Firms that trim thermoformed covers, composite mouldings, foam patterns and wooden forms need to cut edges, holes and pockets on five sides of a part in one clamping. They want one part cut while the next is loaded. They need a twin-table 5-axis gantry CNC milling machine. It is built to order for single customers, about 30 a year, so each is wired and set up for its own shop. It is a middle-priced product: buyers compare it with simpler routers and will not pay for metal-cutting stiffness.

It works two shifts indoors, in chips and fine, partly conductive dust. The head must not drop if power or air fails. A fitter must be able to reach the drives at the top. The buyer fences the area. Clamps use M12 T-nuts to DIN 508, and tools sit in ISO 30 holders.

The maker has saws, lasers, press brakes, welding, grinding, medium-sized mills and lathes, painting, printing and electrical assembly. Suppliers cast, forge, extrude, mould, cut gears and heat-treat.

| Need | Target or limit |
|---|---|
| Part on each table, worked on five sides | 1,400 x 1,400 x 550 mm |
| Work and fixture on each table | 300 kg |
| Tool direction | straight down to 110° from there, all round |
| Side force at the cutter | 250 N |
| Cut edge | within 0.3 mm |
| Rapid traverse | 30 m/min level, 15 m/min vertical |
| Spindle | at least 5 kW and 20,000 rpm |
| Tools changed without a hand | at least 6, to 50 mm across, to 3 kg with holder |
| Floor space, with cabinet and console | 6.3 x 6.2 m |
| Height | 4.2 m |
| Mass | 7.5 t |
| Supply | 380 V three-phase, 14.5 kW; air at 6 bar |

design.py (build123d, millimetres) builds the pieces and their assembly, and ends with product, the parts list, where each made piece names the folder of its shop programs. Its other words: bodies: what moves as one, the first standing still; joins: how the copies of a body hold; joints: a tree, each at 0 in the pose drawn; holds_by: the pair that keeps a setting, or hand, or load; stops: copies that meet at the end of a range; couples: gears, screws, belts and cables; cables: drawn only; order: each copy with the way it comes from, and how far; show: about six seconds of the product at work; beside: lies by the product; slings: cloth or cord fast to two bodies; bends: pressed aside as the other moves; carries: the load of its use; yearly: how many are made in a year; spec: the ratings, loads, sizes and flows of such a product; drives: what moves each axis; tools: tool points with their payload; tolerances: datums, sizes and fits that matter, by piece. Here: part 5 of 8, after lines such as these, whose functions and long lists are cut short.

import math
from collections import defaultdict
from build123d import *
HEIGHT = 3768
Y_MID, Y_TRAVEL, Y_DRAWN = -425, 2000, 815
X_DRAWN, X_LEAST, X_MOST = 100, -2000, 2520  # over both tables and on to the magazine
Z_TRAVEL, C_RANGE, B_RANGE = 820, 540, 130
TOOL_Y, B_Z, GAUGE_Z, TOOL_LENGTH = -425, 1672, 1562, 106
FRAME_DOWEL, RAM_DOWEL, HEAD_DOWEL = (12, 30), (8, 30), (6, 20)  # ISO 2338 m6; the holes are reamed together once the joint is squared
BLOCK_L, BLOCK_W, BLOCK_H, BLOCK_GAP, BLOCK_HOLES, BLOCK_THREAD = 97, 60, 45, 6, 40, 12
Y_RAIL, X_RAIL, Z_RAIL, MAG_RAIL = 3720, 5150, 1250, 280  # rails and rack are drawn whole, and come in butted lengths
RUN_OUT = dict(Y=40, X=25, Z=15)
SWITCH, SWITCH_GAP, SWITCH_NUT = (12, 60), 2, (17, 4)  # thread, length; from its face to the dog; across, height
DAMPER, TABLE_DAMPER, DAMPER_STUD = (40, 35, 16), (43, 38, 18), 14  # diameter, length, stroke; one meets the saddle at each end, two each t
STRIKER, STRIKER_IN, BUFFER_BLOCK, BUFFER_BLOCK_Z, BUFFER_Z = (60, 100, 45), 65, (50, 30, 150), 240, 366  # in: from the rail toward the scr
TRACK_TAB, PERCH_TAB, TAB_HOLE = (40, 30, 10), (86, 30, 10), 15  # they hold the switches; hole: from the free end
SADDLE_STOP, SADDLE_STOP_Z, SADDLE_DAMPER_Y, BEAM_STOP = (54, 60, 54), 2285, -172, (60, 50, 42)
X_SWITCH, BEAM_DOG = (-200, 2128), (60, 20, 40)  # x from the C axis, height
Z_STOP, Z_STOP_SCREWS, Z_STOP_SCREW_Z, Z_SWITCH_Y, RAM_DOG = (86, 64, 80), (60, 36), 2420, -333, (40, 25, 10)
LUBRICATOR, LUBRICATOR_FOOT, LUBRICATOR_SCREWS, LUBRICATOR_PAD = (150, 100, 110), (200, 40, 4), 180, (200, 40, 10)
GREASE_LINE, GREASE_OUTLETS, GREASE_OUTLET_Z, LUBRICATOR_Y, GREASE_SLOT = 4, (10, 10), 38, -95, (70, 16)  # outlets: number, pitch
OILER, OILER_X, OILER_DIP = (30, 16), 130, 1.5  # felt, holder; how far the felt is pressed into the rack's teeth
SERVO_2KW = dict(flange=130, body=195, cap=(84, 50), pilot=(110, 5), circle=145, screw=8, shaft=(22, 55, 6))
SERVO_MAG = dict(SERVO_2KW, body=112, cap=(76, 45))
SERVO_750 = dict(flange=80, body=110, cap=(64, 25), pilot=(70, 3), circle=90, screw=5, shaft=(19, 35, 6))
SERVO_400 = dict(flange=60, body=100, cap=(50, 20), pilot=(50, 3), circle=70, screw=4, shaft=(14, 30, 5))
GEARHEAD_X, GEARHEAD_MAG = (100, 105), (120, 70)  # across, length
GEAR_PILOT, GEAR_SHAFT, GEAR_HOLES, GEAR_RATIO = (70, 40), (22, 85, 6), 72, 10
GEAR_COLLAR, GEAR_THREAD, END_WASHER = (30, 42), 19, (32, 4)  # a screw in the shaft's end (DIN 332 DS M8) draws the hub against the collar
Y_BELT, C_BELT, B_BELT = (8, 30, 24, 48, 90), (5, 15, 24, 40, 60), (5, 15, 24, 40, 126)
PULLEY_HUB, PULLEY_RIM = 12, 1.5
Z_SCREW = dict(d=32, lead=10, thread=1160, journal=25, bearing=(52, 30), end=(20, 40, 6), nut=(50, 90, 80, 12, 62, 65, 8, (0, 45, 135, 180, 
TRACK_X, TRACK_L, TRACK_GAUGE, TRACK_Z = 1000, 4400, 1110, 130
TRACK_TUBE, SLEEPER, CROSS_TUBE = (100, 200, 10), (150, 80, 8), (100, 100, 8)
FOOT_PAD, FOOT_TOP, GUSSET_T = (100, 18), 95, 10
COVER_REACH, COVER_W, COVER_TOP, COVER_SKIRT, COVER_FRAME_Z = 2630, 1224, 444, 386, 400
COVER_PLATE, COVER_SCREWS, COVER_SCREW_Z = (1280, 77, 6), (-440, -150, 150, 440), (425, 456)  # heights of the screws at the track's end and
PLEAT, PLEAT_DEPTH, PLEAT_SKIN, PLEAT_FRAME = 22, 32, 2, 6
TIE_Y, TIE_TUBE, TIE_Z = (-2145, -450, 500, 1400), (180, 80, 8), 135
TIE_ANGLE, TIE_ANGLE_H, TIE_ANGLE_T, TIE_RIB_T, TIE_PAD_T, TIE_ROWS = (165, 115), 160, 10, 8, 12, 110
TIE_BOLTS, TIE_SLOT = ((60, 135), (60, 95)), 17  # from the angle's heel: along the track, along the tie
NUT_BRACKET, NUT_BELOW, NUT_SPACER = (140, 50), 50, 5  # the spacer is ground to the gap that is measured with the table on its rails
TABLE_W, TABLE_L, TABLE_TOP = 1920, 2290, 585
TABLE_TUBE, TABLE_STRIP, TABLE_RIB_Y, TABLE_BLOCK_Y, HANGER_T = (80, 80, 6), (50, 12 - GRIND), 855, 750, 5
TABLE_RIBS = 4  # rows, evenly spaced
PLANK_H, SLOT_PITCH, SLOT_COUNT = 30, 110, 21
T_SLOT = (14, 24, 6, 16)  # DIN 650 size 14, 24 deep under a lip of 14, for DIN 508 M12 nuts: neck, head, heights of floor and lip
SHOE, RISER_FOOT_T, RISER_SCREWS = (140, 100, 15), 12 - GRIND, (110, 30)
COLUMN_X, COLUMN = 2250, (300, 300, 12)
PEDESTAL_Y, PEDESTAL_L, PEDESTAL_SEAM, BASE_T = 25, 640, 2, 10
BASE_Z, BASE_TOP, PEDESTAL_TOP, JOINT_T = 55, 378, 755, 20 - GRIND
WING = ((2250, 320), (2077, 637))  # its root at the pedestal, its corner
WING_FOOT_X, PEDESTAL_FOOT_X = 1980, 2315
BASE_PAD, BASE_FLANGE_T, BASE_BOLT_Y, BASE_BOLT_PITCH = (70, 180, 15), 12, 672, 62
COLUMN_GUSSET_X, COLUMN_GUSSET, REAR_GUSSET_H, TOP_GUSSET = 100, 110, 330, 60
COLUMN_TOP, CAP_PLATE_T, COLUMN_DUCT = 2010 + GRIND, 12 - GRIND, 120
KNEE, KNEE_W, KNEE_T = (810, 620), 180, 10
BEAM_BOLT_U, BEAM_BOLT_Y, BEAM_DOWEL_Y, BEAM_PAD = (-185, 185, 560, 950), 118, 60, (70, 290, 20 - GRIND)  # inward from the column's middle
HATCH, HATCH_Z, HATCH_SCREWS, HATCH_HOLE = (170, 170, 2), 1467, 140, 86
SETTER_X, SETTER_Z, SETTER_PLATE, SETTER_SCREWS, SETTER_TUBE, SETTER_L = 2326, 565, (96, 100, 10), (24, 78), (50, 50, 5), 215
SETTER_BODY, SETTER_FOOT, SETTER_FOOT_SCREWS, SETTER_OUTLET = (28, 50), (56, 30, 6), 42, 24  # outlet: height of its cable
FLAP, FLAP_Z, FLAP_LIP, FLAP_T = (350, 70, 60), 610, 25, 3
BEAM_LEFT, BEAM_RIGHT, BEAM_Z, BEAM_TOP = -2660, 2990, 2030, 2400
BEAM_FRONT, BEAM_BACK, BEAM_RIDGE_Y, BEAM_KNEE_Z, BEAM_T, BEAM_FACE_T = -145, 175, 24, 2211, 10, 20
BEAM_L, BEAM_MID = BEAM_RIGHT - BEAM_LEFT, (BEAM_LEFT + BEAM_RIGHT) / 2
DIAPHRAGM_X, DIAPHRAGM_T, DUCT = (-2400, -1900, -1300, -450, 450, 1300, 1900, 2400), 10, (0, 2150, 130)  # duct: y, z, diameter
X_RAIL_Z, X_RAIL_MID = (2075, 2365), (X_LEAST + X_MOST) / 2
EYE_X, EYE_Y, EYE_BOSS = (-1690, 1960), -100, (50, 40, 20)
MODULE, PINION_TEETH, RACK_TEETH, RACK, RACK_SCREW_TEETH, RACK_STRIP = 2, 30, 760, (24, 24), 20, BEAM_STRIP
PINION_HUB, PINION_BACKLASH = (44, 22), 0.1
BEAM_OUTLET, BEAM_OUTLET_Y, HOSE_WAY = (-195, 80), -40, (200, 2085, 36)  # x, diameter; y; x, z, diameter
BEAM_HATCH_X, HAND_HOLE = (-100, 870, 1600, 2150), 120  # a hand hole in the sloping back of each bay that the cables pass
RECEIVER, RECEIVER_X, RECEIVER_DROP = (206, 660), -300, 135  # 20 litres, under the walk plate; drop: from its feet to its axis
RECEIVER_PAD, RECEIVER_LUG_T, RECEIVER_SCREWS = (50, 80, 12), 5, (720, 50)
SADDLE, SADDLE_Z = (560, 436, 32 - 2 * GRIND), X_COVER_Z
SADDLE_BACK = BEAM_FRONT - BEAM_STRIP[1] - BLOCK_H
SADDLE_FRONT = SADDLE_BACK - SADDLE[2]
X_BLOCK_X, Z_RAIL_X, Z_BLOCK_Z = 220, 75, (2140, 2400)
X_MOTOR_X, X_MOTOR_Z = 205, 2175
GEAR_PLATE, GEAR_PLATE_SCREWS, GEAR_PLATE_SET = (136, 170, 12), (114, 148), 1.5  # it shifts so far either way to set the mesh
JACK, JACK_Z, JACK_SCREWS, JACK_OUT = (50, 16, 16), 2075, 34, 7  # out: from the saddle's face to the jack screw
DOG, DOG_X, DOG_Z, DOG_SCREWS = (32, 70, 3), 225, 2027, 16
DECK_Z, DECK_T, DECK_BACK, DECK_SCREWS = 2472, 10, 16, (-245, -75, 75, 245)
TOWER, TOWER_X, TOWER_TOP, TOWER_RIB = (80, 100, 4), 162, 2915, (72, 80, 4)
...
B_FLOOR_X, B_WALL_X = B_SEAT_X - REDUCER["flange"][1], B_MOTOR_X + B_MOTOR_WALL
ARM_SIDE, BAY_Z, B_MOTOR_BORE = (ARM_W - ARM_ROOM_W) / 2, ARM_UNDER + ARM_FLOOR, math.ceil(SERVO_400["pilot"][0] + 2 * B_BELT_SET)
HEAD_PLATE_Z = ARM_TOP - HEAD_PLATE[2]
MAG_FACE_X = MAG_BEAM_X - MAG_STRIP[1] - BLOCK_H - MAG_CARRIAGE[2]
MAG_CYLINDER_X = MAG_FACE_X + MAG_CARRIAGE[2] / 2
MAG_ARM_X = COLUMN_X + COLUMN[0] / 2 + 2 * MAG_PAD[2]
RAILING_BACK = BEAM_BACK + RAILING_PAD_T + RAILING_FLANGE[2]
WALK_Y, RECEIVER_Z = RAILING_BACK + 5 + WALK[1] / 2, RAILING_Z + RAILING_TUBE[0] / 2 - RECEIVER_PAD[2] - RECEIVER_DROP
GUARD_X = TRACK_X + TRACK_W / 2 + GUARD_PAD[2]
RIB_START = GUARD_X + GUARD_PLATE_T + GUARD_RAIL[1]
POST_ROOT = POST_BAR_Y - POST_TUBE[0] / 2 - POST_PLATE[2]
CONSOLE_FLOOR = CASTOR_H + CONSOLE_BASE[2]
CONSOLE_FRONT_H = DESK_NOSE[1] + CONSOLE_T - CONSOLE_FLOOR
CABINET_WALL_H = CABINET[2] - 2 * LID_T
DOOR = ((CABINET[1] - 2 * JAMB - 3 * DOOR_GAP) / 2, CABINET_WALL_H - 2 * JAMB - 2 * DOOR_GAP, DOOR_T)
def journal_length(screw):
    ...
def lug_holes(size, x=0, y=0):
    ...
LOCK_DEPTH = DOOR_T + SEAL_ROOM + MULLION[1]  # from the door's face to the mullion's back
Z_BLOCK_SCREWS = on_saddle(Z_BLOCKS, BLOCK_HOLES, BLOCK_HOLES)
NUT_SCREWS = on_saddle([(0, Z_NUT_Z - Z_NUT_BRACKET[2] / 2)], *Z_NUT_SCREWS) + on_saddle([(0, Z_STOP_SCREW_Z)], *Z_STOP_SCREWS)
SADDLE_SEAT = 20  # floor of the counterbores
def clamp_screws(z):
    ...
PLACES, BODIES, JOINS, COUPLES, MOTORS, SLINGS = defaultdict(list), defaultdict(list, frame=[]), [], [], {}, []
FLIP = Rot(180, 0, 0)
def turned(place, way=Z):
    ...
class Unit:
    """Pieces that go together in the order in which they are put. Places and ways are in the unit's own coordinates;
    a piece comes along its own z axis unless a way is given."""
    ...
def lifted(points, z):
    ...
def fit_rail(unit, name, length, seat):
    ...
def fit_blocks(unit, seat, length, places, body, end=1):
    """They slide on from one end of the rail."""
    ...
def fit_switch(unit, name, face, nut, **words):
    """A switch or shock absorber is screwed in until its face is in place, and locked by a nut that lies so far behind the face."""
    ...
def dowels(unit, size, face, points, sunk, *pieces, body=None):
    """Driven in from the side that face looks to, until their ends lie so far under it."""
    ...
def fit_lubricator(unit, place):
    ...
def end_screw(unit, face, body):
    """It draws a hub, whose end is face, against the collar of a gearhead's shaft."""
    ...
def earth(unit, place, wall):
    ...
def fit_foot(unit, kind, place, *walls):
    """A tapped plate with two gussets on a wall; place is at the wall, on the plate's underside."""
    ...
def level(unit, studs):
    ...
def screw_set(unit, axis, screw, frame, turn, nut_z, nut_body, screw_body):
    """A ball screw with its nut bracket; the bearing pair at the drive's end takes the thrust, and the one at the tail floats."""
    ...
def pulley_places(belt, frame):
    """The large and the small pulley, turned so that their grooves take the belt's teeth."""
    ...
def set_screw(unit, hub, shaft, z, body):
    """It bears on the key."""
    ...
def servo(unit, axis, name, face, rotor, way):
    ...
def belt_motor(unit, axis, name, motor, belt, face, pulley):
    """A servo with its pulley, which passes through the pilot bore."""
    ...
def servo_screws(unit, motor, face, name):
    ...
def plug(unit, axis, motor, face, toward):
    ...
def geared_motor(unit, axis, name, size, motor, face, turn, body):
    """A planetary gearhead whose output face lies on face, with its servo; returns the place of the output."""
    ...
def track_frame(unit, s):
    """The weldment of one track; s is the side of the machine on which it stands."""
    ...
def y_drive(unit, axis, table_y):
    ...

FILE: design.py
def table_frame(unit, y0, outer):
    z, half_y, w = TABLE_UNDER + TABLE_TUBE[1] / 2, (TABLE_L - TABLE_TUBE[0]) / 2, TABLE_TUBE[0]
    sides, ends = {-1: unit.weld("Table side", at(-TABLE_EDGE_X, y0 + half_y, z, Z, -Y))}, []
    for s in BOTH:
        ends.append(unit.weld("Table end", at(s * TABLE_EDGE_X, y0 + s * half_y, z, Z, -s * X), sides[-1]))
    sides[1] = unit.weld("Table side", at(TABLE_EDGE_X, y0 - half_y, z, Z, Y), *ends)
    beams = [sides[-1], *[unit.weld("Table beam", at(x, y0 - half_y + w / 2, z, Z, Y), *ends) for x in TABLE_BEAM_X], sides[1]]
    for y in row(TABLE_RIBS, 2 * TABLE_RIB_Y / (TABLE_RIBS - 1), y0):
        for k, x in enumerate(STRIP_X[:-1]):
            unit.weld("Table inner rib" if k in (1, 2) else "Table outer rib", at(x + w / 2, y, z), *beams[k:k + 2])
    for s in BOTH:
        unit.weld("Table hanger", stand((0, y0 + s * (HANGER_Y - HANGER_T / 2), (TABLE_UNDER + COVER_FRAME_Z) / 2), X, Z, HANGER_T), *beams[1:4], way=-Z)
    for x, beam in zip(STRIP_X, beams):
        unit.weld("Table strip", at(x, y0, TABLE_UNDER + TABLE_TUBE[1], Z, Y), beam)
    feet = grid(TRACK_GAUGE, 2 * TABLE_BLOCK_Y, RISER_Z, y=y0) + [(0, y0, RISER_Z)]
    for x, y, _ in feet:
        riser = unit.weld("Table riser", at(x, y, RISER_Z + RISER_FOOT_T, Y, Z), beams[STRIP_X.index(x)], way=-Z)
        unit.weld("Riser foot", Pos(x, y, RISER_Z), riser, way=-Z)
    pad = at(outer * (TABLE_EDGE_X - w / 2), y0, z, -outer * X, -outer * Y)
    unit.weld("Lubricator pad", pad, sides[outer], travel=150)
    fit_lubricator(unit, pad * Pos(0, 0, LUBRICATOR_PAD[2]))
    return feet


def track(s):
    axis, table_y = f"Y{(s + 3) // 2}", Y_MID - s * Y_DRAWN
    unit, table = Unit(f"track {axis}", Pos(s * TRACK_X, 0, 0)), f"{axis} table"
    track_frame(unit, s)
    for side in BOTH:
        seat = at(side * TRACK_GAUGE / 2, Y_MID, RAIL_Z, Z, Y)
        fit_rail(unit, "Y rail", Y_RAIL, seat)
        blocks = row(2, 2 * TABLE_BLOCK_Y, table_y - Y_MID)
        fit_blocks(unit, seat, Y_RAIL, blocks, table)
        for end in BOTH:
            unit.put("Table buffer", at(side * Y_STOP_X, Y_MID + end * (Y_STRIKE + RUN_OUT["Y"] + TABLE_DAMPER[1]), BUFFER_Z, -end * Y), way=[-end * Y * 30, Z * 100])
            if side > 0:
                tip = RAIL_Z + BLOCK_H - STRIKER[2] - SWITCH_GAP
                fit_switch(unit, "Overtravel switch", at(Y_STOP_X, Y_MID + end * (Y_STRIKE + SWITCH[0] / 2), tip, -Z), tip - TRACK_TAB_Z)
        for y in blocks:
            shoe = Pos(side * TRACK_GAUGE / 2, Y_MID + y, RAIL_Z + BLOCK_H)
            sole = unit.part(f"shoe {len(PLACES['Block shoe']) + 1}", table)
            sole.weld("Striker", shoe * Pos(-side * STRIKER_IN, 0, -STRIKER[2]), sole.weld("Block shoe", shoe), way=-Z)
            unit.add(sole, Z)
            unit.screw("Screw M8x25", shoe, grid(BLOCK_HOLES, BLOCK_HOLES, SHOE[2]), table)
    y_drive(unit, axis, table_y)
    return unit


def fit_table(machine, s):
    unit, table, table_y = machine.seen_from(Pos(s * TRACK_X, 0, 0)), f"Y{(s + 3) // 2} table", Y_MID - s * Y_DRAWN
    for end in BOTH:
        cover, = unit.put("Pleated way cover " + ("long" if end == s else "short"), at(0, table_y + end * HANGER_Y, COVER_TOP, Z, end * Y))
        unit.screw("Button screw M5x12", at(0, Y_MID + end * (COVER_REACH + COVER_PLATE[2]), COVER_SCREW_Z[0], end * Y), [(x, 0, 0) for x in COVER_SCREWS])
        SLINGS.append([cover, "frame", table])
    frame = unit.part(table, table)
    feet = table_frame(frame, table_y, s)
    unit.put("Nut spacer", Pos(0, table_y, RISER_Z - NUT_SPACER), body=table)
    unit.add(frame, Z)
    for name, places in (("Screw M10x25", feet[:-1]), ("Screw M10x30", feet[-1:])):
        unit.screw(name, Location(), [p for x, y, z in places for p in grid(*RISER_SCREWS, z + RISER_FOOT_T, x, y)], table, 200)
    for end in BOTH:
        unit.screw("Button screw M5x12", at(0, table_y + end * (HANGER_Y + PLEAT_FRAME), COVER_SCREW_Z[1], end * Y), [(x, 0, 0) for x in COVER_SCREWS], table)
    for y in PLANK_Y:
        place = at(0, table_y + y, TABLE_TOP - PLANK_H, Z, -X if y == PLANK_Y[0] else X)
        unit.put("Edge plank" if abs(y) == PLANK_Y[-1] else "Plank", place, body=table)
    unit.screw("Plank screw", Pos(0, table_y, TABLE_TOP - PLANK_H), [(x, y, T_SLOT[2]) for x in STRIP_X for y in PLANK_Y], table)


def tie_angles(unit, s):
    """The angles on one side; returns the faces, points and ways of their screws into the track and into the ties."""
    on_track, on_ties = [], []
    for y in TIE_Y:
        for end in BOTH:
            heel, angle = (s * TIE_X, y + end * TIE_HEEL, TIE_MID), unit.part(f"angle {len(PLACES['Tie angle']) + 1}")
            leg = angle.weld("Tie angle", stand(heel, end * Y, -s * X, TIE_ANGLE_H))
            angle.weld("Tie rib", stand(heel, end * Y, -s * X, TIE_RIB_T), leg, way=-s * X)
            unit.add(angle, [-s * X * 60 + end * Y * 5, Z * 500])
            for screws, face, bolts in ((on_track, at(*heel, -s * X, end * Y), TIE_BOLTS[0]), (on_ties, at(*heel, end * Y, -s * X), TIE_BOLTS[1])):
                screws.append((face, [(u, v, TIE_ANGLE_T) for u in bolts for v in row(2, TIE_ROWS)], [end * Y * 150, Z * 400]))
    return on_track, on_ties


def tie(y):
    unit, tubes = Unit(f"tie at {y}"), []
    for z in row(2, TIE_TUBE[1], TIE_MID):
        tubes.append(unit.weld("Tie tube", at(-TIE_X, y, z), *tubes))
    for s in BOTH:
        for end in BOTH:
            unit.weld("Tie cheek", at(s * TIE_X, y + end * TIE_TUBE[0] / 2, TIE_MID, end * Y, -s * X), *tubes)
    return unit


def wall_place(end, low, high):
    """The second of two mirrored walls is the first one upside down."""
    return at(0, 0, low) if end < 0 else at(0, 0, high, -Z)


def outrigger(s):
    unit, inside = Unit(f"outrigger {s:+d}", at(s * COLUMN_X, PEDESTAL_Y, 0, Z, s * X)), BASE_X - COLUMN_X
    floor, studs, lower, walls, upper = unit.weld("Outrigger floor", Pos(0, 0, BASE_Z)), [], [], [], []
    for end in BOTH:
        lower.append(unit.weld("Lower pedestal", wall_place(end, BASE_FLOOR, BASE_TOP), floor, way=Z))
        walls.append(unit.weld("Wing wall", wall_place(end, BASE_FLOOR, BASE_TOP - BASE_T), floor, way=Z))
    infill = unit.weld("Pedestal infill", at(-COLUMN[0] / 2, 0, (BASE_FLOOR + PEDESTAL_TOP - JOINT_T) / 2, X), floor, *lower, way=Z, travel=700)
    top = unit.weld("Outrigger top", Pos(0, 0, BASE_TOP - BASE_T), *walls, *lower)
    flange = at(inside - BASE_FLANGE_T, 0, TRACK_Z + TRACK_TUBE[1] / 2, X)
    unit.weld("Outrigger flange", flange, floor, top, *walls, way=-X)
    for end, shell in zip(BOTH, lower):
        upper.append(unit.weld("Setter pedestal" if s > 0 > end else "Upper pedestal", wall_place(end, BASE_TOP, PEDESTAL_TOP - JOINT_T), shell, infill, way=Z, travel=400))
    unit.weld("Pedestal top", Pos(0, 0, PEDESTAL_TOP - JOINT_T), *upper)
    unit.weld("Chip flap", stand((-COLUMN[0] / 2, 0, FLAP_Z), -X, Z, FLAP[0]), *upper, way=-X)
    for end, shell, wall in zip(BOTH, lower, walls):
        studs.append(fit_foot(unit, "Outrigger", at(WING_FOOT_X - COLUMN_X, end * WING[1][1], FOOT_Z, Z, end * Y), wall, floor))
        studs.append(fit_foot(unit, "Outrigger", at(PEDESTAL_FOOT_X - COLUMN_X, end * PEDESTAL_L / 2, FOOT_Z, Z, end * Y), shell, floor))
    if s > 0:
        earth(unit, at(FRAME_EARTH[0], PEDESTAL_L / 2, FRAME_EARTH[1], Y, -Z), lower[1])
    level(unit, studs)
    return unit, unit.origin * flange


def fit_hatch(unit, place):
    unit.put("Hatch", place)
    unit.screw("Button screw M5x10", place, grid(HATCH_SCREWS, HATCH_SCREWS, HATCH[2]))


def column(s):
    unit, half, top = Unit(f"column {s:+d}", Pos(s * COLUMN_X, 0, 0)), COLUMN[0] / 2, COLUMN_TOP - CAP_PLATE_T
    foot = unit.weld("Column foot", Pos(0, PEDESTAL_Y, PEDESTAL_TOP))
    shaft = unit.weld("Right column" if s > 0 else "Left column", at(0, 0, COLUMN_Z, s * X, Z), foot, way=Z)
    cap = unit.weld("Column cap", at(0, 0, top, Z, -s * X), shaft)
    for x in row(2, 2 * COLUMN_GUSSET_X):
        for end, name in zip(BOTH, ("Front gusset", "Rear gusset")):
            unit.weld(name, stand((x, end * half, COLUMN_Z), end * Y, Z, GUSSET_T), foot, shaft, way=end * Y)
            unit.weld("Top gusset", stand((x, end * half, top), end * Y, -Z, GUSSET_T), cap, shaft, way=end * Y)
    cheeks = [unit.weld("Knee cheek", stand((-s * half, y, top), -s * X, -Z, KNEE_T), cap, shaft, way=-s * X) for y in row(2, KNEE_W - KNEE_T)]
    slope, out = Vector(-s * (KNEE[0] - 12), 0, KNEE[1] - 12).normalized(), Vector(-s * (KNEE[1] - 12), 0, 12 - KNEE[0]).normalized()
    unit.weld("Knee plate", at(-s * (half + KNEE[0] / 2 + 6), 0, top - KNEE[1] / 2 - 6, -out, slope), *cheeks, way=out)
    if s > 0:
        unit.weld("Magazine pad", at(half, MAG_ARM_Y, MAG_ARM_Z, X), shaft)
    else:
        for x, z in [(x, z) for x in row(2, LADDER_W - LIGHT_TUBE[0]) for z in STAY_Z]:
            unit.weld("Ladder stay", at(x, half, z, Z, Y), shaft, way=Y)
    fit_hatch(unit, at(s * half, 0, HATCH_Z, s * X))
    return unit


def beam():
    unit, section = Unit("beam"), lambda x: at(x, 0, BEAM_Z, X, Y)
    shell = unit.weld("Beam shell", section(BEAM_SHELL_X))
    for x in DIAPHRAGM_X:
        unit.weld("Beam diaphragm", section(x), shell, way=-Y, travel=400)
    for x in EYE_X:
        unit.weld("Eye boss", at(x, EYE_Y, BEAM_TOP - BEAM_T, -Z), shell, way=-Y)
    face = unit.weld("Beam face", at(BEAM_MID, BEAM_FRONT + BEAM_FACE_T, BEAM_Z + BEAM_H / 2, -Y), shell)
    for x, way in ((BEAM_LEFT, -X), (BEAM_RIGHT - BEAM_T, X)):
        unit.weld("Beam end", section(x), shell, face, way=way)
    for x in [s * (COLUMN_X - u) for s in BOTH for u in BEAM_BOLT_U]:
        unit.weld("Beam end pad" if abs(x) > COLUMN_X else "Beam pad", Pos(x, 0, COLUMN_TOP), shell, way=-Z)
    for z in X_RAIL_Z:
        unit.weld("Beam strip", at(0, BEAM_FRONT, z, -Y), face)
    unit.weld("Rack strip", at(RACK_MID, BEAM_FRONT, RACK_Z + RACK_SCREW_UP, -Y), face)
    for s, x in zip(BOTH, (X_LEAST, X_MOST)):
        unit.weld("Beam stop", at(x + s * (X_BLOCK_X + SADDLE_STOP[0] / 2 + DAMPER[1] + RUN_OUT["X"] + BEAM_STOP[0] / 2), BEAM_FRONT, SADDLE_STOP_Z, -Y), face)
        unit.weld("Beam dog", at(x + X_SWITCH[0] + s * (SWITCH[0] + BEAM_DOG[0]) / 2, BEAM_FRONT, X_SWITCH[1], -Y), face)
    for x, z in RAILING_SEATS:
        unit.weld("Railing pad", at(x, BEAM_BACK, z, Y), shell)
    unit.join("snap", "Beam grommet", Pos(BEAM_OUTLET[0], BEAM_OUTLET_Y, BEAM_TOP), shell)
    unit.join("snap", "Hose grommet", at(HOSE_WAY[0], BEAM_BACK, HOSE_WAY[1], Y), shell)
    for x in BEAM_HATCH_X:
        fit_hatch(unit, section(x) * at(*SLOPE_MID, 0, SLOPE_OUT, Z))
    unit.put("Eye bolt M16", *[Pos(x, EYE_Y, BEAM_TOP) for x in EYE_X])
    return unit


def ram(unit):
    """The ram's weldment with its rails, screw, motor and covers, about the C axis."""
    foot = unit.weld("Ram foot", Pos(0, RAM_FOOT_Y, RAM_Z - RAM_FOOT[2]))
    shaft = unit.weld("Ram tube", at(0, RAM_Y, RAM_Z, Y, Z), foot, way=Z)
    lid = Pos(0, Z_SCREW_Y, RAM_TOP)
    unit.weld("Ram lid", lid, shaft)
    for s, y, z in RAM_PADS:
        unit.weld("Ram pad", at(s * RAM_TUBE[0] / 2, y, z, s * X, Z), shaft)
    for s in BOTH:
        unit.weld("Ram strip", at(s * Z_RAIL_X, RAM_BACK, Z_RAIL_MID, Y, Z), shaft)
    pads = [unit.weld("Z housing pad", at(0, RAM_BACK, z, Y), shaft) for z in Z_SEATS]
    for z in row(2, Z_TRAVEL + SWITCH[0] + RAM_DOG[0], Z_SWITCH_Z + Z_TRAVEL / 2):
        unit.weld("Ram dog", at(-RAM_TUBE[0] / 2, Z_SWITCH_Y, z, -X, Z), shaft)
    for s in BOTH:
        seat = at(s * Z_RAIL_X, RAM_BACK + RAM_STRIP[1], Z_RAIL_MID, Y, Z)
        fit_rail(unit, "Z rail", Z_RAIL, seat)
        fit_blocks(unit, seat, Z_RAIL, [z - Z_RAIL_MID for z in Z_BLOCK_Z], "saddle", 1)
    frame = Pos(0, Z_SCREW_Y, Z_SHOULDER_Z)
    group, housings = screw_set(unit, "Z", Z_SCREW, frame, 90, Z_NUT_Z - Z_SHOULDER_Z, "saddle", "Z rotor")
    coupling = frame * Pos(0, 0, journal_length(Z_SCREW)) * Rot(0, 0, 90)
    group.put("Coupling", coupling, body="Z rotor")
    set_screw(group, coupling, Z_SCREW["end"], COUPLING_SCREWS[0], "Z rotor")
    unit.add(group, Y)
    for z, pad, housing in zip(Z_SEATS, pads, ("Z housing-1", "Z tail housing-1")):
        seat = at(0, RAM_BACK + Z_PAD[2], z, Y)
        unit.screw("Screw M6x60", seat, grid(*Z_HOUSING_SCREWS, Z_HOUSING_SEAT), travel=100)
        dowels(unit, RAM_DOWEL, seat * Pos(0, 0, Z_HOUSING[1]), [(x, 0, 0) for x in row(2, Z_HOUSING_SCREWS[0])], Z_HOUSING[1] + Z_PAD[2] + RAM_TUBE[2], housing, pad)
    face = at(0, Z_SCREW_Y, RAM_LID_TOP, -Z)
    servo(unit, "Z", "Z motor", face, at(0, Z_SCREW_Y, RAM_LID_TOP, -Z, Y), Z)
    servo_screws(unit, SERVO_2KW, face, "Screw M8x25")
    set_screw(unit, coupling, SERVO_2KW["shaft"], COUPLING_SCREWS[1], "Z rotor")
    plug(unit, "Z", SERVO_2KW, face, Z)
    cap, width = unit.part("cap"), RAM_COVER_W - 2 * CAP_T
    hood = cap.weld("Ram cap", at(-width / 2, 0, RAM_LID_TOP, X, Y))
    for s in BOTH:
        cap.weld("Ram cap side", stand((s * (width + CAP_T) / 2, 0, RAM_LID_TOP), Y, Z, CAP_T), hood, way=s * X)
    cap.weld("Ram cap back", stand((0, RAM_LID_BACK + CAP_T / 2, (RAM_TOP + HEIGHT) / 2), X, Z, CAP_T), hood, way=Y)
    unit.add(cap, Z)
    unit.screw("Button screw M5x10", Pos(0, CAP_SCREW_Y, RAM_LID_TOP + CAP_T), [(x, 0, 0) for x in row(2, CAP_SCREWS)])
    unit.screw("Button screw M5x10", at(0, RAM_LID_BACK + CAP_T, RAM_TOP + RAM_LID_T / 2, Y), [(x, 0, 0) for x in row(2, CAP_SCREWS + 40)])
    unit.join("snap", "Ram grommet", at(RAM_TUBE[0] / 2, *RAM_INLET[:2], X), shaft)
    unit.put("Ram cover", Pos(0, RAM_Y, RAM_Z), way=-Y)
    unit.put("Chain bracket", Pos(RAM_COVER_W / 2, Z_CHAIN_FRONT, RAM_PAD_Z[1] - CHAIN_BRACKET[1] / 2), way=X)
    for s, y, z in RAM_PADS[:-1]:  # the rod bracket's screws follow later
        bracket = CHAIN_BRACKET_T if (s, z) == (1, RAM_PAD_Z[1]) else 0
        unit.screw("Button screw M8x16" if bracket else "Button screw M8x12", at(s * (RAM_COVER_W / 2 + bracket), y, z, s * X), [(u, 0, 0) for u in row(2, RAM_PAD_SCREWS)])


def reducer(unit, axis, seat, shaft, body, way):
    """A hollow reducer with its screws and its cable sleeve."""
    _, output, hollow = unit.bought(way, ("Reducer case", seat), ("Reducer output", seat, body), ("Reducer input", shaft, f"{axis} input"))
    face = seat * Pos(0, 0, REDUCER["flange"][1]) if axis == "C" else seat * FLIP
    unit.screw("Screw M5x25" if axis == "C" else "Screw M5x20", face, ring(REDUCER["circle"], 12), travel=120)
    unit.put("Cable sleeve", seat * at(0, 0, REDUCER["out"], -Z), way=turned(seat), travel=100, body=body)
    COUPLES.append({"follows": f"{axis} input", "drive": axis, "ratio": -REDUCER_RATIO, "between": [hollow, output], "unit": True})


def arm(unit):
    """The arm with the B drive and the spindle, about the crossing of the axes."""
    half, seat = B_BELT[1] / 2 + 1, at(B_SEAT_X, 0, 0, -X)
    belt = at(B_SEAT_X + REDUCER["end"][1] + half, 0, 0, X, Vector(0, B_MOTOR_Y, B_MOTOR_Z).normalized())
    large, small = pulley_places(B_BELT, belt)
    unit.put("Head arm", Location())
    unit.put("Needle valve", *[at(x, -ARM_W / 2, VALVE_Z, -Y) for x in VALVE_X])
    motor, pulley = belt_motor(unit, "B", "B motor", SERVO_400, B_BELT, at(B_MOTOR_X, B_MOTOR_Y, B_MOTOR_Z, X), small)
    unit.add(motor, [-X * 40, Z * 100])
    wall = at(B_WALL_X, B_MOTOR_Y, B_MOTOR_Z, X)
    unit.screw("Screw M4x16", wall, unit.washers(4, wall, grid(bolt_square(SERVO_400), bolt_square(SERVO_400))))
    unit.put("Cable clamp", at(*CABLE_CLAMP_AT, Z, -X), travel=100)
    unit.screw("Screw M5x12", Pos(*CABLE_CLAMP_AT[:2], BAY_Z), [(-CABLE_CLAMP_FOOT, 0, 3)], travel=100)
    socket = at(B_FLOOR_X, *SPINDLE_PLUG_AT, X)
    unit.put("Spindle plug", socket, travel=100)
    unit.screw("Screw M3x8", socket, lifted(SPINDLE_PLUG_HOLES, SPINDLE_PLUG_LUG[1]), travel=100)
    reducer(unit, "B", seat, large * FLIP * Pos(0, 0, REDUCER["end"][1] + half), "wrist", X)
    loop, = unit.put("B belt", belt, travel=60)
    wheel, = unit.put("Reducer pulley", large * FLIP, way=X, travel=60, body="B input")
    unit.screw("Screw M4x25", large, ring(REDUCER["in_circle"], 6, half + PULLEY_RIM), "B input")
    COUPLES.append({"follows": "B rotor", "drive": "B input", "between": [pulley, wheel], "belt": loop})
    chin, cover, guide = at(B_FLOOR_X, 0, 0, X), at(ARM_RIGHT, 0, 0, X), at(LOOP_X, 0, 0, X)
    drum = guide * Rot(0, 0, DRUM_TIE)
    barrel, = unit.put("Cable drum", drum, travel=60, body="wrist")
    for way in (X, Y):
        unit.put("Drum screw", drum * at(*(way * (DRUM_HUB[0] / 2) + Z * (SLEEVE_END - DRUM_HUB[2] / 2)), way), travel=80, body="wrist")
    unit.put("Arm chin", chin)
    unit.screw("Screw M4x16", chin, lifted(CHIN_SCREWS, COVER_SEAT), travel=100)
    clamp, pinned = at(0, 0, 0, X), unit.part("spindle saddle", "wrist")
    saddle, = pinned.put("Spindle saddle", clamp)
    dowels(pinned, SLEEVE_PIN, clamp * Pos(0, 0, B_OUTPUT_X), [(*SLEEVE_PIN_AT, 0)], SLEEVE_PIN_IN, saddle)
    unit.add(pinned, -X, 300)
    unit.screw("Screw M6x30", clamp * FLIP, ring(REDUCER["out_circle"], 8, -CLAMP_SEAT, 22.5), "wrist", 100)
    unit.put("Air nozzle", at(NOZZLE_X, 0, -CLAMP_H / 2, -Z, -X), travel=60, body="wrist")
    case, shaft = unit.bought(-X, ("Spindle case", Location(), "wrist"), ("Spindle shaft", Location(), "spindle"))
    MOTORS["spindle"] = dict(by=[case, shaft])
    JOINS.append([saddle, case, "clamp"])
    unit.join("clamp", "Spindle cap", clamp, case, way=-X, body="wrist")
    unit.screw("Screw M6x25", clamp * FLIP, clamp_screws(CLAMP_EAR), "wrist", 80)
    tray, = unit.put("Loop guide", guide, travel=100)
    unit.screw("Screw M3x20", guide, lifted(GUIDE_SCREWS, 0))
    unit.tie(drum * Pos(*DRUM_TIE_AT), barrel, "wrist")
    unit.tie(guide * Pos(*GUIDE_TIE_AT), tray)  # the band is greased with PTFE cable grease
    unit.put("Arm cover", cover)
    unit.screw("Screw M4x16", cover, lifted(COVER_SCREWS_B, COVER_SEAT), travel=80)
    unit.join("snap", "Tool", Pos(0, 0, GAUGE_Z - B_Z), shaft, way=-Z, travel=100, body="spindle")


def head():
    """The C drive on its plate, with the arm under it."""
    unit, half, top = Unit("head", Pos(X_DRAWN, TOOL_Y, 0), "ram"), C_BELT[1] / 2 + 1, C_PLATE_Z + C_PLATE_T
    rise = REDUCER["end"][1] + half + PULLEY_RIM
    belt = at(0, 0, C_PLATE_Z + rise, -Z, Y)
    large, small = pulley_places(C_BELT, belt)
    unit.put("C plate", Pos(0, 0, C_PLATE_Z))
    reducer(unit, "C", at(0, 0, C_PLATE_Z, -Z), large * Pos(0, 0, rise), "head", -Z)
    plate = Pos(0, 0, B_Z + HEAD_PLATE_Z)
    unit.put("Head plate", plate, way=-Z, body="head")
    unit.screw("Screw M6x20", plate * FLIP, ring(REDUCER["out_circle"], 8, -HEAD_SEAT, 22.5), "head")
    group = Unit("arm", unit.origin * Pos(0, 0, B_Z), "head")
    arm(group)
    unit.add(group, -Z)
    unit.screw("Screw M6x25", plate, lifted(HEAD_SCREWS, HEAD_SEAT), "head", 120)
    dowels(unit, HEAD_DOWEL, plate * Pos(0, 0, HEAD_PLATE[2]), HEAD_DOWELS, HEAD_PLATE[2] + HEAD_DOWEL_IN, "Head plate-1", "Head arm-1", body="head")
    wheel, = unit.put("Reducer pulley", large * FLIP, body="C input")
    unit.screw("Screw M4x25", large * FLIP, ring(REDUCER["in_circle"], 6, half), "C input")
    loop, = unit.put("C belt", belt, way=Z)
    unit.put("Standoff M6x60", *[Pos(*p, top) for p in STANDOFFS])
    unit.put("C motor plate", Pos(0, C_MOTOR_Y, top + C_STANDOFF))
    slots = Pos(0, 0, top + C_STANDOFF + C_MOTOR_PLATE_T)
    unit.screw("Screw M6x16", slots, unit.washers(6, slots, lifted(STANDOFFS, 0)))
    face = at(0, C_MOTOR_Y, top + C_STANDOFF + C_MOTOR_PLATE_T, -Z, Y)
    motor, pulley = belt_motor(unit, "C", "C motor", SERVO_750, C_BELT, face, small)
    unit.add(motor, Z)
    servo_screws(unit, SERVO_750, face, "Screw M5x20")
    plug(unit, "C", SERVO_750, face, -Z)
    COUPLES.append({"follows": "C rotor", "drive": "C input", "between": [pulley, wheel], "belt": loop})
    return unit


Z_SWITCH, Z_SWITCH_OUT = at(-RAM_TUBE[0] / 2 - RAM_DOG[2] - SWITCH_GAP, Z_SWITCH_Y, Z_SWITCH_Z, -X, Z), 23


def deck(unit):
    plate = unit.weld("Deck", Pos(0, (DECK_BACK + SADDLE_FRONT) / 2, DECK_Z))
    y = SADDLE_FRONT + TOWER[1] / 2
    unit.weld("Deck riser", Pos(0, SADDLE_FRONT + SADDLE[2] / 2, SADDLE_Z + SADDLE[1] / 2), plate, way=-Z)
    tower = unit.weld("Tower", at(TOWER_X, y, DECK_TOP, Y, Z), plate, way=Z)
    unit.weld("Tower cap", Pos(TOWER_X, y, TOWER_TOP - TOWER[2]), tower)
    unit.weld("Tower rib", stand((TOWER_X + TOWER[0] / 2 - 2.5 * TOWER[2], SADDLE_FRONT + TOWER[1], DECK_TOP), Y, Z, TOWER_RIB[2]), tower, plate, way=Y)
    perch = unit.weld("Perch", Pos(CYLINDER_X, PERCH_Y, PERCH_Z), unit.weld("Perch post", at(CYLINDER_X, y, DECK_TOP, Y, Z), plate, way=Z))
    unit.weld("Perch switch tab", Z_SWITCH * Pos(0, 0, Z_SWITCH_OUT), perch, way=-Z, travel=100)
    unit.weld("Chain box", at(Z_CHAIN_X, DECK_BACK + CHAIN_BOX[1] / 2, CHAIN_BOX_Z, Y, Z), plate)

def saddle():
    """Saddle and ram, built on a bench."""
    unit = Unit("saddle", Pos(X_DRAWN, 0, 0), "saddle")
    plate, back = at(0, SADDLE_BACK, SADDLE_Z, -Y), lambda points: [(x, -y, 0) for x, y, _ in points]
    slide = unit.part("ram", "ram")
    ram(slide)
    unit.add(slide, Z)
    unit.put("Saddle plate", plate, way=Y)
    unit.screw("Screw M8x40", plate * FLIP, back(Z_BLOCK_SCREWS))
    unit.screw("Screw M8x45", plate * FLIP, back(NUT_SCREWS))
    for s in BOTH:
        stop = at(s * X_BLOCK_X, SADDLE_BACK, SADDLE_STOP_Z, Y, s * X)
        unit.put("Saddle stop", stop)
        unit.screw("Screw M8x35", stop * FLIP, grid(BLOCK_HOLES, BLOCK_HOLES, SADDLE_SEAT))
        unit.put("Buffer", at(s * (X_BLOCK_X + SADDLE_STOP[0] / 2), SADDLE_DAMPER_Y, SADDLE_STOP_Z, s * X), travel=60)
    unit.put("Rack oiler", at(OILER_X, SADDLE_BACK, OILER_Z, Y), travel=60)
    tip = BEAM_FRONT - BEAM_DOG[2] - SWITCH_GAP
    fit_switch(unit, "Overtravel switch", at(X_SWITCH[0], tip, X_SWITCH[1], -Y), tip - SADDLE_FRONT)
    top = unit.part("deck")
    deck(top)
    unit.add(top, [Z * 1, Y * 700])
    unit.screw("Screw M8x45", Pos(0, SADDLE_FRONT + SADDLE[2] / 2, DECK_TOP), [(x, 0, 0) for x in DECK_SCREWS], travel=115, aside=[Y * 500])
    fit_lubricator(unit, Pos(0, LUBRICATOR_Y, DECK_TOP))
    fit_switch(unit, "Overtravel switch", Z_SWITCH, Z_SWITCH_OUT + PERCH_TAB[2])
    cap = Pos(CYLINDER_X, CYLINDER_Y, PERCH_Z + PERCH[2])
    unit.bought(Z, ("Balance cylinder", cap), ("Balance rod", cap, "ram"))
    unit.screw("Screw M8x30", cap * FLIP, grid(CYLINDER["holes"], CYLINDER["holes"], PERCH[2]))
    unit.put("Thin nut M16x1.5", at(CYLINDER_X, CYLINDER_Y, ROD_Z + ROD_NUT, -Z), travel=40, body="ram")
    unit.put("Rod bracket", stand((-RAM_COVER_W / 2, ROD_BRACKET_Y, ROD_Z), -X, -Z), way=[-Z * 50, -X * 200], body="ram")
    unit.screw("Button screw M8x20", at(-RAM_COVER_W / 2 - ROD_BRACKET[3], *ROD_PAD, -X), [(y, 0, 0) for y in row(2, RAM_PAD_SCREWS)], "ram")
    pointer = at(DOG_X, SADDLE_FRONT, DOG_Z, -Y)
    unit.put("Home pointer", pointer)
    unit.screw("Button screw M4x8", pointer, [(x, 0, DOG[2]) for x in row(2, DOG_SCREWS)])
    unit.put("Nut M16x1.5", at(CYLINDER_X, CYLINDER_Y, ROD_Z - ROD_BRACKET[3], -Z), travel=30, body="ram")
    return unit


def x_drive(machine):
    """Motor, gearhead and pinion go on and come off from the front, on their plate; the jack screw sets the mesh. Returns the pinion."""
    unit, plate = machine.seen_from(Pos(X_DRAWN, 0, 0)), at(X_MOTOR_X, SADDLE_FRONT, X_MOTOR_Z, -Y)
    unit.body = "saddle"
    drive, output = geared_motor(unit, "X", "X", GEARHEAD_X, SERVO_2KW, at(X_MOTOR_X, SADDLE_FRONT - GEAR_PLATE[2], X_MOTOR_Z, Y, -X), 90, "X pinion")
    drive.put("Gearhead plate", plate, way=Y)
    drive.screw("Screw M8x25", plate * FLIP, grid(GEAR_HOLES, GEAR_HOLES))
    hub = output * Pos(0, 0, GEAR_COLLAR[1])
    pinion = drive.join("press", "Pinion", hub, "X gearhead output-1", body="X pinion")
    end_screw(drive, hub * Pos(0, 0, PINION_HUB[1] + RACK[0]), "X pinion")
    unit.add(drive, -Y)
    unit.screw("Screw M8x30", plate, unit.washers(8, plate, grid(*GEAR_PLATE_SCREWS, GEAR_PLATE[2])), travel=40)
    jack = at(X_MOTOR_X, SADDLE_FRONT, JACK_Z, -Y)
    unit.put("Jack block", jack)
    unit.screw("Screw M6x25", jack, [(x, 0, JACK[2]) for x in row(2, JACK_SCREWS)])
    unit.put("Screw M6x30", at(X_MOTOR_X, SADDLE_FRONT - JACK_OUT, X_MOTOR_Z - GEAR_PLATE[1] / 2 - 30, -Z), travel=100)
    return pinion


def magazine():
    unit, end_x = Unit("magazine"), MAG_BEAM_X - MAG_END[2]
    flange = unit.weld("Magazine flange", at(MAG_ARM_X - MAG_PAD[2], MAG_ARM_Y, MAG_ARM_Z, X))
    boom = unit.weld("Magazine arm", at(MAG_ARM_X, MAG_ARM_Y, MAG_ARM_Z), flange, way=X)
    end = unit.weld("Magazine end", at(end_x, MAG_END_Y, MAG_ARM_Z + (MAG_ARM[1] - MAG_END[1]) / 2, X), boom)
    unit.weld("Magazine gusset", stand((end_x, MAG_ARM_Y + MAG_ARM[0] / 2, MAG_ARM_Z + 15), -X, Y, GUSSET_T), boom, end, way=Y)
    bar = unit.weld("Magazine beam", at(MAG_BEAM_X + MAG_BEAM[0] / 2, MAG_BEAM_Y[0], MAG_BEAM_Z, Z, Y), end, way=X)
    unit.weld("Magazine beam cap", at(MAG_BEAM_X + MAG_BEAM[0] / 2, MAG_BEAM_Y[0], MAG_BEAM_Z, -Y), bar)
    unit.weld("Cylinder lug", at(end_x - MAG_LUG[0] / 2, MAG_LUG_Y, MAG_BEAM_Z, Y), end, way=-X)
    seat = at(MAG_BEAM_X - MAG_STRIP[1], MAG_RAIL_Y, MAG_BEAM_Z, -X, Y)
    unit.weld("Magazine strip", seat * Pos(0, 0, -MAG_STRIP[1]), bar)
    stops = [at(ABSORBER_AT[0], MAG_FINGER_Y + (s * (MAG_STROKE + MAG_FINGER[2]) - MAG_STROKE) / 2, ABSORBER_AT[1], s * Y) for s in BOTH]
    for stop in stops:
        unit.weld("Absorber lug", stop * Pos(0, 0, ABSORBER_OUT), bar, way=Z)
    unit.join("snap", "Magazine grommet", at(MAG_DUCT_X, MAG_ARM_Y - MAG_ARM[0] / 2, MAG_ARM_Z, -Y), boom)
    fit_rail(unit, "Magazine rail", MAG_RAIL, seat)
    fit_blocks(unit, seat, MAG_RAIL, [y - MAG_RAIL_Y for y in MAG_BLOCK_Y], "carriage", -1)
    slide, plate, shelf = unit.part("carriage", "carriage"), at(MAG_FACE_X, MAG_CARRIAGE_Y, MAG_BEAM_Z, X), Pos(MAG_X, MAG_Y, MAG_SHELF_Z)
    wall = slide.weld("Magazine carriage", plate)
    floor = slide.weld("Magazine shelf", shelf, wall, way=-Z)
    for y in row(2, MAG_SHELF_W - 3 * GUSSET_T, MAG_Y):
        slide.weld("Magazine rib", stand((MAG_FACE_X, y, MAG_SHELF_Z + MAG_SHELF_T), -X, Z, GUSSET_T), wall, floor, way=-X)
    slide.weld("Sensor arm", Pos(MAG_X, MAG_Y, SENSOR_ARM_Z), "Magazine rib-1", way=-Y)
    slide.weld("Carriage finger", stand((MAG_FACE_X + MAG_CARRIAGE[2] + MAG_FINGER[0] / 2, MAG_FINGER_Y, ABSORBER_AT[1]), X, Z, MAG_FINGER[2]), wall, way=X)
    slide.put("Floating joint", at(MAG_CYLINDER_X, MAG_CARRIAGE_Y + MAG_CARRIAGE[0] / 2, MAG_BEAM_Z, Y), travel=60)
    unit.add(slide, -X)
    for stop in stops:
        fit_switch(unit, "Shock absorber", stop, ABSORBER_OUT + ABSORBER_LUG[2])
    unit.screw("Button screw M8x30", plate * FLIP, [p for y in MAG_BLOCK_Y for p in grid(BLOCK_HOLES, BLOCK_HOLES, x=y - MAG_CARRIAGE_Y)], "carriage")
    nose = at(MAG_CYLINDER_X, MAG_LUG_Y + MAG_LUG[2], MAG_BEAM_Z, -Y)
    MOTORS["carriage"] = dict(by=unit.bought(Y, ("Magazine cylinder", nose), ("Magazine rod", nose, "carriage")))
    unit.body = "carriage"
    drive, output = geared_motor(unit, "disc", "Magazine", GEARHEAD_MAG, SERVO_MAG, at(MAG_X, MAG_Y, MAG_SHELF_Z + MAG_SHELF_T, -Z, -X), 0, "disc")
    unit.add(drive, Z)
    unit.screw("Screw M8x25", shelf * FLIP, grid(GEAR_HOLES, GEAR_HOLES))
    guard = unit.part("guard")
    guard.weld("Magazine guard", shelf * Pos(0, 0, -GUARD_LID_T - GUARD_H), guard.weld("Magazine lid", shelf * Pos(0, 0, -GUARD_LID_T)), way=-Z)
    unit.add(guard, -Z)
    unit.screw("Button screw M5x10", shelf * FLIP, grid(*GUARD_SCREWS, GUARD_LID_T), travel=200)
    hub = at(MAG_X, MAG_Y, DISC_Z + DISC[1], Z, -X)
    unit.put("Disc hub", hub, way=-Z, body="disc")
    set_screw(unit, hub, GEAR_SHAFT, HUB_SET_SCREW, "disc")
    end_screw(unit, hub * FLIP, "disc")
    tip = MAG_GAUGE_Z + PULL_STUD_TOP + SWITCH_GAP
    fit_switch(unit, "Pocket sensor", Pos(MAG_X, MAG_Y, tip) * Pos(*POCKET_SENSOR), SENSOR_ARM_Z + SENSOR_ARM_T - tip)
    wheel, disc = unit.part("disc", "disc"), at(MAG_X, MAG_Y, DISC_Z, Z, -X)
    wheel.put("Tool disc", disc)
    places = [disc * Rot(0, 0, 360 * k / MAG_PLACES) for k in range(MAG_PLACES)]
    clips = wheel.put("Tool clip", *[place * Pos(0, 0, -CLIP_T) for place in places], way=-Z)
    wheel.put("Screw M6x20", *[place * at(CLIP_SCREWS[0], y, -CLIP_T, -Z) for place in places for y in row(2, CLIP_SCREWS[1])], travel=60)
    for place, clip in list(zip(places, clips))[1:]:  # the first clip's tool is in the spindle
        wheel.join("snap", "Tool", place * Pos(MAG_R, 0, MAG_GAUGE_Z - DISC_Z), clip, way=turned(place, X), travel=80)
    unit.add(wheel, -Z)
    unit.screw("Screw M6x20", disc * FLIP, ring(HUB_SCREWS, 4, 0, 45), "disc", 150)
    return unit


def walkway(k):
    """One railing with its walk plate; the air receiver hangs under the middle one."""
    unit, w, middle, posts = Unit(f"walkway {k + 1}"), RAILING_TUBE[0], RAILING_X[k], []
    start = row(len(RAILING_X), WALK[0] + WALK_SEAM)[k] - WALK[0] / 2
    walk = unit.weld("Walk plate", at(start, WALK_Y, RAILING_Z + w / 2, X, Y))
    if start < RECEIVER_X < start + WALK[0]:
        for x in row(2, RECEIVER_SCREWS[0], RECEIVER_X):
            unit.weld("Receiver pad", Pos(x, WALK_Y, RECEIVER_Z + RECEIVER_DROP), walk, way=-Z)
    for u in RAILING_POSTS:
        x = middle + u
        arm_ = unit.weld("Railing arm", at(x, RAILING_BACK, RAILING_Z, Z, Y), walk, way=-Z)
        unit.weld("Railing flange", at(x, BEAM_BACK + RAILING_PAD_T, RAILING_Z, Y), arm_, way=-Y)
        posts.append(unit.weld("Railing end post" if u else "Railing middle post", at(x, RAILING_Y, RAILING_Z - w / 2, Y if u <= 0 else -Y, Z), arm_, way=Y))
    unit.weld("Hand rail", at(middle + RAILING_POSTS[0], RAILING_Y, RAILING_TOP - w / 2, Y, X), *posts, way=Z)
    for i, u in enumerate(RAILING_POSTS[:2]):
        unit.weld("Knee rail", at(middle + u + w / 2, RAILING_Y, RAILING_MID), *posts[i:i + 2], way=Y)
    return unit


def end_panel():
    unit, h = Unit("end panel"), LIGHT_TUBE[0] / 2
    y0, y1, z0, z1 = RAILING_BACK + h, RAILING_BACK + PANEL_W - h, PANEL_Z + h, PANEL_TOP - h
    inner = unit.weld("Panel upright", at(PANEL_X, y0, z1, X, -Z))
    bars = [unit.weld("Panel crossbar", at(PANEL_X, y, z, X, along), inner) for y, z, along in ((y0, z0, Y), (y1, z1, -Y))]
    outer = unit.weld("Panel upright", at(PANEL_X, y1, z0, X, Z), *bars)
    unit.weld("Panel sheet", stand((PANEL_X, (y0 + y1) / 2, (z0 + z1) / 2), Y, Z, LIGHT_TUBE[2]), inner, outer, *bars)
    for z in PANEL_FLANGE_Z:
        unit.weld("Railing flange", at(PANEL_X, BEAM_BACK + RAILING_PAD_T, z, Y), inner, way=-Y)
    return unit


def ladder():
    unit, stiles = Unit("ladder", Pos(-COLUMN_X, LADDER_Y, LADDER_Z)), row(2, LADDER_W - LIGHT_TUBE[0])
    left = unit.weld("Ladder stile", at(stiles[0], 0, 0, Y, Z))
    rungs = [unit.weld("Ladder rung", at(stiles[0] + LIGHT_TUBE[0] / 2, 0, z), left, way=X) for z in row(4, RUNG_PITCH, LADDER_L / 2)]
    unit.weld("Ladder stile", at(stiles[1], 0, 0, Y, Z), *rungs, way=X)
    return unit


def side_guard(s, name, guard):
    (first, pitch, count, pads), unit, w = guard, Unit(f"{name} guard {s:+d}"), RIB_TUBE[0]
    rail = unit.weld(f"{name} guard rail", at(s * (RIB_START - GUARD_RAIL[1] / 2), first - GUARD_RAIL[0] / 2, RIB_Z, s * X, Y))
    for y in pads:
        unit.weld("Guard plate", at(s * GUARD_X, y, RIB_Z, s * X), rail, way=-s * X)
    ribs = [unit.weld("Guard rib", stand((s * RIB_START, first + k * pitch, RIB_Z), s * X, Z), rail, way=s * X) for k in range(count)]
    out, down = polar(RIB_R, GUARD_MID_ANGLE)
    for x, z in ((RIB_X, RIB_TOP - GUARD_BAR[0] / 2 - 2), (RIB_X - RIB_R + out, RIB_Z + RIB_R - down)):
        for k in range(count - 1):
            unit.weld(f"{name} guard bar", at(s * x, first + k * pitch + w / 2, z, Y), *ribs[k:k + 2], way=s * X)
    return unit


def button(unit, name, panel, points, t):
    unit.put(name, *[panel * Pos(*p, t) for p in points], travel=60)
    unit.put("Ring nut", *[panel * Pos(*p) * FLIP for p in points], travel=50)


def post():
    unit, w, top = Unit("post"), POST_TUBE[0], POST_TOP - POST_BOX[2]
    plate = unit.weld("Post plate", at(0, POST_ROOT + POST_PLATE[2], POST_Z, -Y))
    boom = unit.weld("Post arm", at(0, POST_ROOT, POST_Z, -X, -Y), plate, way=-Y)
    knee = unit.weld("Post knee", at(0, POST_Y + POST_RISE, POST_Z, -X, (Z - Y).normalized()), boom, way=X)
    upright = unit.weld("Post upright", at(0, POST_Y, POST_Z + POST_RISE, -X, Z), knee, way=X)
    unit.weld("Post web", stand((0, POST_Y + w / 2, POST_Z + w / 2), Y, Z, 6), boom, knee, upright)
    for s in BOTH:
        unit.weld("Post brace", stand((s * (w / 2 + POST_BRACE), POST_ROOT, POST_Z), (-s * X - Y).normalized(), (Y - s * X).normalized()), plate, boom, way=s * X)
    unit.weld("Post foot", Pos(0, POST_FOOT_Y, 0), unit.weld("Post leg", at(0, POST_FOOT_Y, POST_FOOT[2], Y, Z), boom, way=-Z), way=-Z)
    unit.weld("Box floor", Pos(0, POST_Y, top), upright)
    box, lid = unit.part("box"), Pos(0, POST_Y, POST_TOP - POST_BOX_T)
    roof = box.weld("Box top", lid)
    for x in row(2, POST_BOSSES):
        box.weld("Box boss", at(x, POST_Y + 30, top + POST_BOX_T, Y, Z), roof, way=-Z)
    box.weld("Box ring", at(0, POST_Y, top + POST_BOX_T, Y, Z), roof, way=-Z)
    button(box, "Black button", lid, POST_BUTTONS[:2], POST_BOX_T)
    button(box, "Stop button", lid, POST_BUTTONS[2:], POST_BOX_T)
    unit.add(box, Z)
    unit.screw("Button screw M5x10", at(0, POST_Y + 30, top, -Z), [(x, 0, 0) for x in row(2, POST_BOSSES)])
    return unit


def setter_arm():
    unit, face, seat = Unit("tool setter arm"), at(SETTER_X, SETTER_ROOT + SETTER_PLATE[2], SETTER_Z, -Y), at(SETTER_X, TOOL_Y, SETTER_SEAT, Z, -Y)
    boom = unit.weld("Setter tube", at(SETTER_X, SETTER_ROOT, SETTER_Z, Z, -Y), unit.weld("Setter plate", face), way=-Y)
    unit.weld("Setter cap", face * Pos(0, 0, SETTER_PLATE[2] + SETTER_L), boom)
    unit.join("snap", "Setter grommet", Pos(SETTER_X, SETTER_HOLE_Y, SETTER_SEAT), boom)
    unit.bought(Z, ("Tool setter body", seat), ("Tool setter plunger", seat))
    unit.screw("Screw M5x12", seat, [(x, 0, SETTER_FOOT[2]) for x in row(2, SETTER_FOOT_SCREWS)])
    return unit, face


DESK_UP = Vector(0, *polar(1, DESK_SLOPE))
DESK_PLACE = stand((0, *DESK_NOSE), X, DESK_UP) * Pos(0, DESK[1] / 2, 0)


def console():
    unit, inside = Unit("console", Pos(CONSOLE_X, CONSOLE_Y, 0)), CONSOLE_W - 2 * CONSOLE_T
    base = unit.weld("Console base", Pos(0, CONSOLE_BASE_Y, CASTOR_H))
    sides = [unit.weld("Console port side" if s > 0 else "Console side", stand((s * (inside + CONSOLE_T) / 2, 0, 0), Y, Z, CONSOLE_T), base, way=Z) for s in BOTH]
    front = unit.weld("Console front", at(0, CONSOLE_T, CONSOLE_FLOOR + CONSOLE_FRONT_H / 2, -Y), base, *sides)
    unit.weld("Desk apron", stand((0, 0, 0), Y, Z, CONSOLE_W), front, way=-Y)
    unit.weld("Console back", stand((0, 0, 0), Y, Z, inside), *sides, way=Y)
    back, rims = unit.weld("Desk back", DESK_PLACE, *sides), []
    for turn in (0, 180):
        rims.append(unit.weld("Desk rim", DESK_PLACE * Pos(0, 0, CONSOLE_T) * Rot(0, 0, turn), back))
    unit.weld("Desk face", DESK_PLACE * Pos(0, 0, DESK[2] - DESK_FACE_T), *rims)
    unit.join("snap", "Console grommet", at(0, CONSOLE_BASE_Y, CASTOR_H, -Z), base)
    unit.put("Castor", *[Pos(*p) for p in grid(*CASTORS, y=CONSOLE_BASE_Y)], way=-Z)
    unit.put("Console foot", *[Pos(*p) for p in grid(*CONSOLE_FEET, y=CONSOLE_BASE_Y)], way=-Z)
    port = at(CONSOLE_W / 2, *PORT_AT, X)
    unit.put("Console port", port, travel=60)
    unit.put("Ring nut", port * FLIP * Pos(0, 0, CONSOLE_T), way=[-X * 100, -Y * 100, Z * 500])
    keyboard, screen = [DESK_PLACE * Pos(0, y - DESK[1] / 2, DESK[2]) for y in PANEL_AT]
    keys = unit.part("keyboard")
    keys.put("Keyboard", keyboard)
    for colour, points in BUTTONS.items():
        button(keys, f"{colour.capitalize()} button", keyboard, points, PANEL[2])
    unit.add(keys, turned(keyboard))
    unit.put("Screen", screen)
    for panel in (keyboard, screen):
        unit.screw("Button screw M4x12", panel, grid(*PANEL_SCREWS, PANEL[2]))
    return unit


GEAR_X = CABINET_T + BACKPLATE[2] - CABINET[0] / 2
RECESS_FACE = at(0, CABINET_T + RECESS[2] - CABINET[1] / 2, RECESS_Z, -Y)
JAMBS = {door: at(CABINET[0] / 2 - CABINET_T, s * (CABINET[1] / 2 - JAMB), CABINET_Z + CABINET[2] / 2, X, -s * Y) for s, door in zip(BOTH, ("Plain door", "Locking door"))}


def cabinet():
    unit, (w, length, h) = Unit("cabinet", Pos(CABINET_X, CABINET_Y, 0)), CABINET
    low, mid = CABINET_Z + LID_T, CABINET_Z + h / 2
    floor = unit.weld("Cabinet floor", Pos(0, 0, CABINET_Z))
    for y in row(2, length - SKID[0]):
        unit.weld("Cabinet skid", at(-w / 2, y, SKID[1] / 2), floor, way=-Z)
    shell = unit.weld("Cabinet shell", Pos(0, 0, low), floor)
    recess, walls = unit.part("recess"), []
    plate = recess.weld("Gland plate", RECESS_FACE * Pos(0, 0, -GLAND_PLATE_T))
    for turn in (0, 180):
        walls.append(recess.weld("Recess wall", RECESS_FACE * Rot(0, 0, turn), plate))
    unit.add(recess, Y)
    JOINS.extend([wall, shell, "weld"] for wall in walls)
    unit.weld("Back plate", at(GEAR_X, 0, BACKPLATE_Z - BACKPLATE[1] / 2, Z, Y), shell, way=X, travel=500)
    unit.weld("Cable tie rail", at(TIE_RAIL_AT[0], CABINET_T - length / 2, TIE_RAIL_AT[1], Z, Y), shell, way=Z, travel=h)
    for z in row(2, CABINET_WALL_H - SILL_H, mid):
        unit.weld("Cabinet sill", at(w / 2 - CABINET_T - LID_T, 0, z, X), shell, way=Z, travel=h + 100)
    for name, jamb in JAMBS.items():
        for place in [jamb * Pos(0, z, 0) for z in row(2, HINGE_PITCH)]:
            base, _ = unit.bought([turned(place, X) * 60, X * 200], ("Hinge base", place), ("Hinge neck", place, name.lower()))
            JOINS.append([base, shell, "weld"])
        unit.weld("Cabinet stile", jamb * Pos(STILE_OUT - STILE[0] / 2, 0, -STILE[1]), shell, way=[-X * 10, Z * h])
    unit.weld("Cabinet mullion", at(w / 2 - CABINET_T - MULLION[1], 0, mid, X), "Cabinet sill-1", "Cabinet sill-2")
    unit.weld("Cabinet roof", Pos(0, 0, low + CABINET_WALL_H), shell)
    unit.put("Eye bolt M12", *[Pos(*p) for p in grid(*CABINET_EYES, CABINET_Z + h)])
    for s in BOTH:
        unit.put("Nut M12", *[at(x, s * CABINET_EYES[1] / 2, low + CABINET_WALL_H, -Z) for x in row(2, CABINET_EYES[0])], way=[-Z * 60, -s * Y * 100, X * 500])
    unit.join("snap", "Cable entry", Pos(*CABINET_DUCT[:2], low), floor, way=[Z * 80, -Y * 100, X * 500])
    for name, z in zip(("Filter fan", "Outlet filter"), FAN_Z):
        unit.put(name, at(FAN_X, length / 2, z, Y))
        unit.screw("Button screw M4x10", at(FAN_X, length / 2 - CABINET_T, z, -Y), grid(FAN_SCREWS, FAN_SCREWS), travel=100, aside=[X * 500])
    switch = at(MAIN_SWITCH_AT[0], length / 2, MAIN_SWITCH_AT[1], Y)
    unit.put("Main switch", switch * Pos(0, 0, -CABINET_T), way=[-Y * 150, X * 500])
    unit.put("Main switch handle", switch)
    unit.screw("Screw M4x16", switch, grid(MAIN_SWITCH_SCREWS, MAIN_SWITCH_SCREWS, MAIN_SWITCH_PLATE[2]))
    air = at(AIR_UNIT_AT[0], length / 2, AIR_UNIT_AT[1], Y, -X)
    unit.put("Air service unit", air, travel=100)
    unit.screw("Button screw M5x12", air * FLIP, [(x, 0, CABINET_T) for x in row(2, AIR_UNIT_SCREWS)], travel=100, aside=[X * 500])
    unit.screw("Cable gland", RECESS_FACE, lifted(GLANDS, 0))
    unit.screw("Outlet", RECESS_FACE, lifted(OUTLETS, 0))
    face = at(GEAR_X, 0, 0, X)
    for name, (size, places) in GEAR.items():
        for y, z in places:
            past_mullion = [Y * (math.copysign(length / 4 - JAMB / 2, y) - y), X * 500]
            unit.put(name, face * Pos(y, z), way=[X * (343 - size[2]), *past_mullion])
            unit.screw("Screw M5x8", face, lifted(lug_holes(size, y, z), 2), travel=200, aside=past_mullion)
    board = face * Pos(*BOARD_AT, BOARD_STANDOFF)
    unit.screw("Standoff M3x10", board, grid(*BOARD_HOLES, -BOARD_STANDOFF))
    unit.put("Relay board", board, travel=500)
    unit.screw("Screw M3x6", board, grid(*BOARD_HOLES, BOARD[2]))
    for name, jamb in JAMBS.items():
        leaf, place = unit.part(name.lower(), name.lower()), jamb * Pos(DOOR_GAP + DOOR[0] / 2, 0, SEAL_ROOM)
        unit.join("glue", "Door seal", jamb, "Cabinet mullion-1", "Cabinet sill-1", "Cabinet sill-2")  # it is self-adhesive
        sheet, = leaf.put(name, place)
        leaf.weld("Door stiffener", jamb * at(STIFFENER_AT, -STIFFENER_L / 2, SEAL_ROOM - TIE_RAIL[1] / 2, Z, Y), sheet, way=-X)
        if name == "Plain door":
            leaf.weld("Lap strip", jamb * Pos(length / 2 - JAMB, 0, 0), sheet, way=-X)
        inside = at(jamb.position.X + SEAL_ROOM, (jamb * Pos(DOOR_EARTH[0], 0, 0)).position.Y, DOOR_EARTH[1], -X, -Z)
        if name == "Plain door":
            leaf.put("Door earth stud", inside * FLIP * Pos(0, 0, DOOR_T), travel=40)
            leaf.put("Ring terminal", inside, travel=30)
            leaf.put("Nut M6", inside * Pos(0, 0, 1), travel=30)
        else:
            earth(leaf, inside, sheet)
            handle = place * Pos(DOOR[0] / 2 - HANDLE_IN, 0, 0)
            outside, cam = handle * Pos(0, 0, DOOR_T) * Rot(0, 0, 180), handle * Pos(0, 0, DOOR_T - LOCK_DEPTH)
            leaf.bought(X, ("Door handle", outside), ("Door lever", outside, "door lock"))
            leaf.put("Lock cam", cam, way=-X, travel=60, body="door lock")
            leaf.screw("Button screw M6x12", cam * FLIP, [(0, 0, LOCK_CAM[2])], "door lock")
            leaf.screw("Button screw M4x8", handle * FLIP, [(0, y, 0) for y in row(2, HANDLE_SCREWS)])
        unit.add(leaf, [Y * 17, X * 500] if name == "Locking door" else X)
        unit.screw("Button screw M4x8", jamb, [(HINGE_SCREWS[0], y, SEAL_ROOM + DOOR_T) for z in row(2, HINGE_PITCH) for y in row(2, HINGE_SCREWS[1], z)], name.lower())
    return unit


def bed(machine):
    machine.add(track(-1), Z)
    left = tie_angles(machine, -1)
    for y in TIE_Y:
        machine.add(tie(y), X, 900)
    right = tie_angles(machine, 1)
    for face, points, aside in left[0] + left[1] + right[1]:
        machine.screw("Screw M10x20", face, points, travel=35, aside=aside)
    machine.add(track(1), X, 2500)
    for face, points, aside in right[0]:
        machine.screw("Screw M10x20", face, points, travel=35, aside=aside)
    for s in BOTH:
        fit_table(machine, s)
